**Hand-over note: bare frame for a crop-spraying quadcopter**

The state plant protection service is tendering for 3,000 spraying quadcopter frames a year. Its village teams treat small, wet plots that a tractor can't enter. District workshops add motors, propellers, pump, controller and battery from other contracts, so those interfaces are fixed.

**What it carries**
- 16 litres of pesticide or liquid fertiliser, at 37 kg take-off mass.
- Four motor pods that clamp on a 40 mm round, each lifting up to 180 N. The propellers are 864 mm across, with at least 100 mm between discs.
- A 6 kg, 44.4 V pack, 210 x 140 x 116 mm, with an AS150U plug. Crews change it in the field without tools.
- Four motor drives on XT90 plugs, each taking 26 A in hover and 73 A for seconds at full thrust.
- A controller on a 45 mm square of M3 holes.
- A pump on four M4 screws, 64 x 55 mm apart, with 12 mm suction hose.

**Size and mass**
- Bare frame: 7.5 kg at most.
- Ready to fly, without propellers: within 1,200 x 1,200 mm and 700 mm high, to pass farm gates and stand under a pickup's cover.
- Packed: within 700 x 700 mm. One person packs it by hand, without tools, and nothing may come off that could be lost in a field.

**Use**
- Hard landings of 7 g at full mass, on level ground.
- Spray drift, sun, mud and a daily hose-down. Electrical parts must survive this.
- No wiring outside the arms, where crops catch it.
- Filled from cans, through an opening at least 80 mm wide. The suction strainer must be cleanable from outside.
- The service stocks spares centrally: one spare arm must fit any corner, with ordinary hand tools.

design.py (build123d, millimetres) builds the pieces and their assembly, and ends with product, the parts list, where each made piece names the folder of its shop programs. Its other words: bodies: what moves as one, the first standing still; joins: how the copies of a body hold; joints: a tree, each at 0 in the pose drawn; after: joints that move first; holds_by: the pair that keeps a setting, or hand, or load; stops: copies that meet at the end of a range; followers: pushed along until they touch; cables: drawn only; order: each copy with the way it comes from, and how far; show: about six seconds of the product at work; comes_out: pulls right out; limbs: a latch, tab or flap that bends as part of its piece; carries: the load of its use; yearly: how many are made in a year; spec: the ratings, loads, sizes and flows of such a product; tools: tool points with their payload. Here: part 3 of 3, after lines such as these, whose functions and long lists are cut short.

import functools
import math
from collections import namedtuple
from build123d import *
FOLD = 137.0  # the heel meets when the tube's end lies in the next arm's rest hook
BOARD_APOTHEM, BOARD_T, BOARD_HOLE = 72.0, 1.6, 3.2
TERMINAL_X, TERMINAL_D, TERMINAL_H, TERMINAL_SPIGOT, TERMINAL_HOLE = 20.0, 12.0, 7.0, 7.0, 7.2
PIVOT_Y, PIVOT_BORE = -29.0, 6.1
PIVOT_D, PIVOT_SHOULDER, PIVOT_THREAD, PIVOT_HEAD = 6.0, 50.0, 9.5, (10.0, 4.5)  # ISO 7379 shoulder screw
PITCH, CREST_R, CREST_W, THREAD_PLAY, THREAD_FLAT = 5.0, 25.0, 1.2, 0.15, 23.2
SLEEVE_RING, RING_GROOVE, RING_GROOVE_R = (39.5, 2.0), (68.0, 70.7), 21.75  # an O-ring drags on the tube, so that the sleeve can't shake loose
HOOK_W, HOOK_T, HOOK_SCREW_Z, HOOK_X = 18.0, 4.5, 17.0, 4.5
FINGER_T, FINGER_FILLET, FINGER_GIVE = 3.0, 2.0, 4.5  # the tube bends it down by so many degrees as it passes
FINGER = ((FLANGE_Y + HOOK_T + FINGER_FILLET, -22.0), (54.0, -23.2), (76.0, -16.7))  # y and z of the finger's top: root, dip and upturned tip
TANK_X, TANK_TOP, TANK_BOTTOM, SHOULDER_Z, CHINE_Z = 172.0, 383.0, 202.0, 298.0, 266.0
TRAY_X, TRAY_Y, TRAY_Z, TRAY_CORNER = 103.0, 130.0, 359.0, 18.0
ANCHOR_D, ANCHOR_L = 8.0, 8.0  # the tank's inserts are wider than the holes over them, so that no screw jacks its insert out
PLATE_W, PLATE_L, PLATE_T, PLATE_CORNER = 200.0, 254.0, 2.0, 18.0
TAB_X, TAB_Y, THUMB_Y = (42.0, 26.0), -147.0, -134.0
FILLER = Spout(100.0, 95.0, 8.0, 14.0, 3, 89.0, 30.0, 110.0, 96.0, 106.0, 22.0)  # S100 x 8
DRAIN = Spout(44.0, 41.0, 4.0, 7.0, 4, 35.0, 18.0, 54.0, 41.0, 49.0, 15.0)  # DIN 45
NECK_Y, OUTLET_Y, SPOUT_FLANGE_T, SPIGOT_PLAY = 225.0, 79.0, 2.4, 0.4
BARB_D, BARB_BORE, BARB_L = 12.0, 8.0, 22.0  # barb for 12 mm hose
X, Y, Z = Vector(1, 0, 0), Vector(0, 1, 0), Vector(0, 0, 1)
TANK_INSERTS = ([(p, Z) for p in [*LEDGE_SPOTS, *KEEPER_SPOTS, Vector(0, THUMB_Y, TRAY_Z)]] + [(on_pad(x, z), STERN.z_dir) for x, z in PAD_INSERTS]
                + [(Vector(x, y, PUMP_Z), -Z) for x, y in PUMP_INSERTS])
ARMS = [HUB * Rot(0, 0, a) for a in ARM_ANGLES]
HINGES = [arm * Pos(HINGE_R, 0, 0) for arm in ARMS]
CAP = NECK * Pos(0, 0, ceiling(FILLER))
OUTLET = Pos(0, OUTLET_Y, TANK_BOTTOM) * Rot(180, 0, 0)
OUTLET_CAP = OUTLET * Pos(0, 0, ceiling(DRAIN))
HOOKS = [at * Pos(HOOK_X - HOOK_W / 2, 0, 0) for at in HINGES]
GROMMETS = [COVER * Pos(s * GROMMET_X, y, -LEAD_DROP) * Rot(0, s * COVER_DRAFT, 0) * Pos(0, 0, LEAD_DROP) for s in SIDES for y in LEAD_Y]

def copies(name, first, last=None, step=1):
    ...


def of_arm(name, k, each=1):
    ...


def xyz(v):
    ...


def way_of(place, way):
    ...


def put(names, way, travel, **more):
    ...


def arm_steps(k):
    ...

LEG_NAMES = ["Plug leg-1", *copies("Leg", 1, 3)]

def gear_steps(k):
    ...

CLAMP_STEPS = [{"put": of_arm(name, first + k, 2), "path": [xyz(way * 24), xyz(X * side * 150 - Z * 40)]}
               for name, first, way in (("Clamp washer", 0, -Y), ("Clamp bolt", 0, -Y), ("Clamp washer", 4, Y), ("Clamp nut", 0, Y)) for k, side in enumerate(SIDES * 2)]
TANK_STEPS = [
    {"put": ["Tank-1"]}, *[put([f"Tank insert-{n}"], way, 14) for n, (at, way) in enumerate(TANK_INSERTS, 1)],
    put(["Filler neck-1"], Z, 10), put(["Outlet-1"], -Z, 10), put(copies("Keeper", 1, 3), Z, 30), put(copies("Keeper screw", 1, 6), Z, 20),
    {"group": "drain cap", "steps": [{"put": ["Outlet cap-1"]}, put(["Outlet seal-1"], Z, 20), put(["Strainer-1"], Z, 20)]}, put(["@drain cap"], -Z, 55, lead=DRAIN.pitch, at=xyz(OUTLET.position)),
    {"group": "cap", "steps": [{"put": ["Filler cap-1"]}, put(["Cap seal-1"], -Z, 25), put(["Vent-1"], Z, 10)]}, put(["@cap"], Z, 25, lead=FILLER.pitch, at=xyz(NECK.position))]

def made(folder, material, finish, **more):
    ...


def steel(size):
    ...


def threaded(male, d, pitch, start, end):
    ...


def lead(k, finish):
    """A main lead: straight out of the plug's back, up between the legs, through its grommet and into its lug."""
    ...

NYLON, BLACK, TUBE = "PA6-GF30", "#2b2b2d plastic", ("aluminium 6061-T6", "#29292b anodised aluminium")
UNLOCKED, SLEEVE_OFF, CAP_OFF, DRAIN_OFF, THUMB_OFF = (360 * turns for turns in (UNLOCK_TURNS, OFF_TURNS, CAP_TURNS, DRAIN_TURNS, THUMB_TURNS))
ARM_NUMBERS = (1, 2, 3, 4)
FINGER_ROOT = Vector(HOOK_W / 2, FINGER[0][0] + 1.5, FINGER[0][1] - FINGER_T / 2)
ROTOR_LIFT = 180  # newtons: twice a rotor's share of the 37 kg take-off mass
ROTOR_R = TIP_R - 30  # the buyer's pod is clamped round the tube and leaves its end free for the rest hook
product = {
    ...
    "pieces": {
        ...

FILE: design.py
        "Canopy": made("canopy", "ASA", "#2a2cf5 plastic"),
        "Deck": made("deck", "phenolic laminate", BLACK),
        "Power board": made("power_board", "FR4", "green plastic"),
        "Belly cover": made("belly_cover", "ASA", BLACK),
        "Inner arm": made("inner_arm", *TUBE),
        "Root collar": made("root_collar", "rubber EPDM", "black rubber"),
        "Inner hinge": made("inner_hinge", NYLON, BLACK),
        "Outer hinge": made("outer_hinge", NYLON, BLACK),
        "Lock sleeve": made("lock_sleeve", NYLON, BLACK),
        "Rest hook": made("rest_hook", NYLON, BLACK),
        "Leg seat": made("leg_seat", NYLON, BLACK),
        "Leg": made("leg", *TUBE),
        "Plug leg": made("plug_leg", *TUBE),
        "Skid": made("skid", *TUBE),
        "Brace": made("brace", *TUBE),
        "Tee": made("tee", NYLON, BLACK),
        "Foot": made("foot", "rubber EPDM", "black rubber"),
        "Tank bracket": made("tank_bracket", NYLON, BLACK),
        "Plug shell face": made("plug_shell_face", NYLON, BLACK),
        "Plug shell back": made("plug_shell_back", NYLON, BLACK),
        "Tank": made("tank", "HDPE", "#f4f4f2 plastic"),
        "Filler neck": made("filler_neck", "HDPE", BLACK),
        "Outlet": made("outlet", "HDPE", BLACK),
        "Battery plate": made("battery_plate", "aluminium 5052-H32", TUBE[1]),
        "Keeper": made("keeper", NYLON, BLACK),
        "Outer arm": {"bought": "roll-wrapped 3K carbon fibre tube 40 x 37, cut to length", "material": "carbon fibre", "finish": "#3a3a3c plastic", "grams": 110},
        "Tube pin": {"bought": "grooved pin with countersunk head ISO 8747 3 x 6", "material": "stainless steel 303", "finish": "stainless steel", "grams": 0.4},
        "Power plug": {"bought": "AS150U anti-spark panel connector 60 V 150 A", "material": "PA6", "finish": "#e3b41e plastic", "grams": 28},  # without its signal pins
        "Canopy gasket": {"bought": "self-adhesive EPDM foam tape 3 x 3, cut to the rim", "material": "foam", "finish": "black rubber", "grams": 2},
        "Cover gasket": {"bought": "self-adhesive EPDM foam tape 3 x 3, cut to the well", "material": "foam", "finish": "black rubber", "grams": 1},
        "Grommet": {"bought": "slit silicone slide-in grommet 6.5 x 9.5 for a 2 mm wall", "material": "silicone", "finish": "black rubber", "grams": 0.5},
        "Blind grommet": {"bought": "silicone slide-in membrane grommet 6.5 x 9.5 for a 2 mm wall", "material": "silicone", "finish": "black rubber", "grams": 0.5},
        "Arm grommet": {"bought": "EPDM membrane grommet for a 32 mm hole, three ways", "material": "rubber EPDM", "finish": "black rubber", "grams": 4},
        "Lead terminal": {"bought": "solder-in power terminal M5, tinned brass, 150 A", "material": "brass C360", "finish": "tin", "grams": 6,
                          "threads": [threaded(False, 5, 0.8, -Z * TERMINAL_H, Z * BOARD_T)]},
        "Lead lug": {"bought": "tubular cable lug 10 mm2 M5, tinned copper", "material": "copper", "finish": "tin", "grams": 4},
        "Filler cap": {"bought": "tank cap S100 x 8 with a 6 mm vent hole", "material": "PP", "finish": BLACK, "grams": 55},
        "Cap seal": {"bought": "EPDM flat seal for an S100 x 8 cap", "material": "rubber EPDM", "finish": "black rubber", "grams": 2},
        "Outlet cap": {"bought": "canister cap DIN 45 with a hose tail for 12 mm hose", "material": "PP", "finish": BLACK, "grams": 14},
        "Outlet seal": {"bought": "EPDM flat seal for a DIN 45 cap", "material": "rubber EPDM", "finish": "black rubber", "grams": 1},
        "Vent": {"bought": "snap-in silicone breather valve 22 mm for a 6 mm hole", "material": "silicone", "finish": "black rubber", "grams": 1.5},
        "Strainer": {"bought": "push-in suction strainer 31 x 50, PP with 50 mesh stainless gauze", "material": "PP", "finish": BLACK, "grams": 5},
        "Tank insert": {"bought": "thick-walled barbed heat-set insert for polyethylene M4, 8 x 8, for a 7.6 mm hole", "material": "brass C360", "finish": "brass", "grams": 2.6,
                        "threads": [threaded(False, 4, 0.7, (0, 0, 0), (0, 0, -ANCHOR_L))]},
        "Pivot bolt": {"bought": "shoulder screw ISO 7379 6 x 50, M5", "material": "stainless steel 304", "finish": "stainless steel", "grams": 15,
                       "threads": [threaded(True, 5, 0.8, -Z * PIVOT_SHOULDER, -Z * (PIVOT_SHOULDER + PIVOT_THREAD))]},
        "Sleeve ring": {"bought": "ORING {:g}x{:g}".format(*SLEEVE_RING), "material": "rubber EPDM"},
        "Pivot bush": {"bought": "wrapped PTFE-lined bronze bush ISO 3547 6 x 8 x 4", "material": "phosphor bronze", "finish": "brass", "grams": 0.7},
        "Thumb screw": {"bought": "knurled thumb screw DIN 464 M4x8, neck grooved, with a 1 mm stainless wire lanyard 60 long", "material": "stainless steel 304", "finish": "blackened steel", "grams": 9, "threads": [threaded(True, 4, 0.7, (0, 0, 0), (0, 0, -8))]},
        **{name: {"bought": "INSERT M3x6"} for name in ("Top insert", "Belly insert", "Hook insert")},
        "Seat insert": {"bought": "INSERT M4x8"},
        **{name: steel("ISO7380 M3x8") for name in ("Deck screw", "Board screw", "Cover screw", "Hinge screw")},
        **{name: steel("ISO7380 M4x12") for name in ("Seat screw", "Tank screw", "Keeper screw")},
        **{name: steel("ISO10511 M3") for name in ("Tee nut", "Leg nut", "Bracket nut", "Clamp nut", "Shell nut")},
        "Canopy screw": steel("ISO4762 M3x8"), "Hook screw": steel("ISO7380 M3x10"), "Clamp bolt": steel("ISO7380 M3x20"), "Clamp washer": steel("ISO7089 M3"),
        "Tee bolt": steel("ISO7380 M3x30"), "Leg bolt": steel("ISO7380 M3x30"), "Bracket bolt": steel("ISO7380 M3x30"), "Tank washer": steel("ISO7089 M4"),
        "Shell bolt": steel("ISO4762 M3x40"), "Lug screw": steel("ISO7380 M5x8"), "Lug washer": steel("DIN137 M5"),
        "Arm bolt": steel("ISO4762 M4x60"), "Arm washer": steel("ISO7089 M4"), "Arm nut": steel("ISO10511 M4"),
        "Pivot spring": steel("DIN137 M6"), "Pivot washer": steel("ISO7089 M5"), "Pivot nut": steel("ISO7040 M5"), "Friction washer": {"bought": "NYLON M6"},
    },
    "bodies": {
        "frame": ["Body-1"],
        **{f"arm {k + 1}": of_arm("Outer hinge", k) + of_arm("Outer arm", k) + of_arm("Tube pin", k, 2) for k in range(4)},
        **{f"sleeve {n}": copies("Lock sleeve", n) + copies("Sleeve ring", n) for n in ARM_NUMBERS},
        "cap": ["Filler cap-1", "Cap seal-1", "Vent-1"],
        "drain cap": ["Outlet cap-1", "Outlet seal-1", "Strainer-1"],
        "tray": ["Battery plate-1"],
        "thumb screw": ["Thumb screw-1"],
    },
    "joins": [
        *[[name, "Body-1", "press"] for name in copies("Top insert", 1, 12) + copies("Belly insert", 1, 8) + copies("Seat insert", 1, 16)],
        *[[name, "Tank-1", "press"] for name in copies("Tank insert", 1, len(TANK_INSERTS))],
        *[[name, f"Inner hinge-{k + 1}", "press"] for k in range(4) for name in of_arm("Hook insert", k, 2) + of_arm("Pivot bush", k, 2)],
        *[[f"Outer arm-{n}", f"Outer hinge-{n}", "glue"] for n in ARM_NUMBERS],
        *[[name, f"Outer hinge-{k + 1}", "press"] for k in range(4) for name in of_arm("Tube pin", k, 2)],
        *[[f"Root collar-{n}", f"Inner arm-{n}", "press"] for n in ARM_NUMBERS],
        *[[f"Foot-{n}", f"Skid-{(n + 1) // 2}", "press"] for n in ARM_NUMBERS],
        *[[f"{piece}-{n}", leg_name, "clamp"] for piece in ("Leg seat", "Tank bracket") for n, leg_name in zip(ARM_NUMBERS, LEG_NAMES)],
        ["Canopy gasket-1", "Body-1", "glue"], ["Cover gasket-1", "Body-1", "glue"],
        *[[name, "Body-1", "press"] for name in copies("Arm grommet", 1, 4)],
        *[[name, "Power board-1", "solder"] for name in copies("Lead terminal", 1, 2)],
        ["Filler neck-1", "Tank-1", "weld"], ["Outlet-1", "Tank-1", "weld"],  # spin welds, drawn without their flash
        ["Strainer-1", "Outlet cap-1", "press"], ["Outlet seal-1", "Outlet cap-1", "press"], ["Cap seal-1", "Filler cap-1", "press"], ["Vent-1", "Filler cap-1", "snap"],
    ],

    "joints": [
        *[{"name": f"fold {n}", "type": "hinge", "on": "frame", "moves": f"arm {n}", "at": xyz((at * Pos(0, PIVOT_Y, 0)).position), "axis": [0, 0, -1], "range": [0, FOLD],
           "after": {f"lock {n}": UNLOCKED}, "holds_by": [f"Friction washer-{2 * n}", f"Outer hinge-{n}"]} for n, at in zip(ARM_NUMBERS, HINGES)],
        *[{"name": f"lock {n}", "type": "screw", "on": f"arm {n}", "moves": f"sleeve {n}", "at": xyz(at.position), "axis": xyz(way_of(at, X)), "pitch": PITCH, "range": [0, SLEEVE_OFF], "comes_out": True,
           "holds_by": [f"Sleeve ring-{n}", f"Outer arm-{n}"]} for n, at in zip(ARM_NUMBERS, HINGES)],
        {"name": "filler", "type": "screw", "on": "frame", "moves": "cap", "at": xyz(CAP.position), "axis": [0, 0, 1], "pitch": FILLER.pitch, "range": [0, CAP_OFF], "comes_out": True},
        {"name": "drain", "type": "screw", "on": "frame", "moves": "drain cap", "at": xyz(OUTLET.position), "axis": [0, 0, -1], "pitch": DRAIN.pitch, "range": [0, DRAIN_OFF], "comes_out": True},
        {"name": "thumb", "type": "screw", "on": "frame", "moves": "thumb screw", "at": [0, THUMB_Y, TRAY_Z], "axis": [0, 0, 1], "pitch": 0.7, "range": [0, THUMB_OFF], "comes_out": True},
        {"name": "battery", "type": "slide", "on": "frame", "moves": "tray", "at": [0, 0, TRAY_Z], "axis": [0, -1, 0], "range": [0, PLATE_L], "after": {"thumb": THUMB_OFF}, "comes_out": True},
    ],
    "limbs": [{"name": f"catch {n}", "of": f"Rest hook-{n}", "box": [[-HOOK_W, FINGER_ROOT.Y, -30], [HOOK_W + 1, FINGER[2][0] + 1, -15]],
               "at": xyz((at * Pos(FINGER_ROOT)).position), "axis": xyz(way_of(at, -X)), "range": [0, FINGER_GIVE]} for n, at in zip(ARM_NUMBERS, HOOKS)],
    "followers": [{"joint": f"catch {n}", "between": [f"catch {n}", f"Outer arm-{n % 4 + 1}"], "toward": -1} for n in ARM_NUMBERS],
    "stops": [
        *[{"joint": f"fold {n}", "at": at, "between": [f"Outer hinge-{n}", f"Inner hinge-{n}"]} for n in ARM_NUMBERS for at in (0, FOLD)],
        *[{"joint": f"lock {n}", "at": 0, "between": [f"Lock sleeve-{n}", f"Outer hinge-{n}"]} for n in ARM_NUMBERS],
        {"joint": "battery", "at": 0, "between": ["Battery plate-1", "Keeper-1"]},
    ],
    # Supply: one rail, 44.4 V (50.4 V full) from the buyer's 12-cell pack, through the anti-spark plug and two 8 AWG silicone leads to bolted lugs on the power board.
    # The board feeds four XT90 outlets (a rotor drive each: 26 A in hover and 73 A at full thrust, against 40 A lasting and 90 A peak) and two fused XT30 outlets (pump and flight controller).
    # Pump and sensor leads go down through the board's window and out through the cover's blind grommets.
    # The frame is sold without drives, sensors or switch: the buyer's motor leads pass through arms and hinges, and pulling the plug cuts everything.
    # The rotor rail has no fuse, as is usual on such aircraft, where one that blew would drop the machine; cell protection is in the pack.
    "cables": [lead(0, "red rubber"), lead(1, "black rubber")],
    "order": [
        # Plug, leads and lugs are one set, made and tested on the bench; the plug's back shell is slipped over the lugs before they are bolted, and waits on the leads
        {"put": ["Body-1"]}, put(copies("Top insert", 1, 12), Z, 10), put(copies("Belly insert", 1, 8) + copies("Seat insert", 1, 16), -Z, 25),
        put(copies("Leg seat", 1, 4), -Z, 20), put(copies("Seat screw", 1, 16), -Z, 14),
        *[step for k in range(4) for step in arm_steps(k)],
        put(copies("Arm washer", 1, 8), Z, 10), put(copies("Arm bolt", 1, 8), Z, 65), put(copies("Arm washer", 9, 16), -Z, 15), put(copies("Arm nut", 1, 8), -Z, 15),
        *[put(of_arm("Arm grommet", k), -way_of(arm, X), 12) for k, arm in enumerate(ARMS)],
        {"group": "board", "steps": [{"put": ["Power board-1"]}, put(copies("Lead terminal", 1, 2), -Z, 10)]}, put(["@board"], -Z, 40), put(copies("Board screw", 1, 4), -Z, 25),
        *gear_steps(0), *gear_steps(1), *CLAMP_STEPS,
        put(copies("Lead lug", 1, 2), -Z, 20), put(copies("Lug washer", 1, 2), -Z, 20), put(copies("Lug screw", 1, 2), -Z, 20), put(["Cover gasket-1"], -Z, 10),
        {"group": "cover", "steps": [{"put": ["Belly cover-1"]}, put(copies("Grommet", 1, 2), way_of(GROMMETS[0], Z), 14), put(copies("Blind grommet", 1, 2), way_of(GROMMETS[2], Z), 14)]},
        put(["@cover"], -Z, 20), put(copies("Cover screw", 1, 4), -Z, 20),
        {"group": "tank", "steps": TANK_STEPS}, put(["@tank"], -Z, 120), put(copies("Tank washer", 1, 8), Z, 8), put(copies("Tank screw", 1, 8), Z, 16),
        {"group": "plug", "steps": [{"put": ["Plug shell face-1"]}, put(["Power plug-1"], Y, 30)]}, put(["@plug"], -Y, 35), put(["Plug shell back-1"], Y, 25),
        put(copies("Shell bolt", 1, 2), -Y, 45), put(copies("Shell nut", 1, 2), Y, 12),
        put(["Battery plate-1"], -Y, PLATE_L + 80), put(["Thumb screw-1"], Z, 20),
        put(["Deck-1"], Z, 20), put(copies("Deck screw", 1, 4), Z, 12), put(["Canopy gasket-1"], Z, 40), put(["Canopy-1"], Z, 50), put(copies("Canopy screw", 1, 8), Z, 35),
    ],
    "show": [
        {"move": {**{f"lock {n}": UNLOCKED for n in ARM_NUMBERS}, "filler": CAP_OFF, "drain": DRAIN_OFF, "thumb": THUMB_OFF}, "seconds": 1.2},
        {"move": {**{f"fold {n}": FOLD for n in ARM_NUMBERS}, "battery": PLATE_L / 2}, "seconds": 1.8},
        {"move": {**{f"fold {n}": 0 for n in ARM_NUMBERS}, "battery": 0}, "seconds": 1.8},
        {"move": {**{f"lock {n}": 0 for n in ARM_NUMBERS}, "filler": 0, "drain": 0, "thumb": 0}, "seconds": 1.2},
    ],
    "tools": [{"on": "Tank-1", "at": [0, 0, 290], "payload_kg": 16}],
    "carries": [{"on": ["Tank-1"], "newtons": 160}, {"on": ["Battery plate-1"], "newtons": 60}],
    "spec": {
        "grams": 6950,
        "size": [1082, 1082, 613], "volts": 44.4,
        "loads": [{"on": f"Outer arm-{n}", "newtons": ROTOR_LIFT, "way": [0, 0, 1], "at": xyz((arm * Pos(ROTOR_R, 0, 0)).position)} for n, arm in zip(ARM_NUMBERS, ARMS)],
        "flows": [{"of": "water", "bar": 0.02, "in": [0, NECK_Y, TANK_TOP + 10], "out": xyz((OUTLET_CAP * Pos(0, 0, BARB_L)).position), "bore": 7}],
    },
}
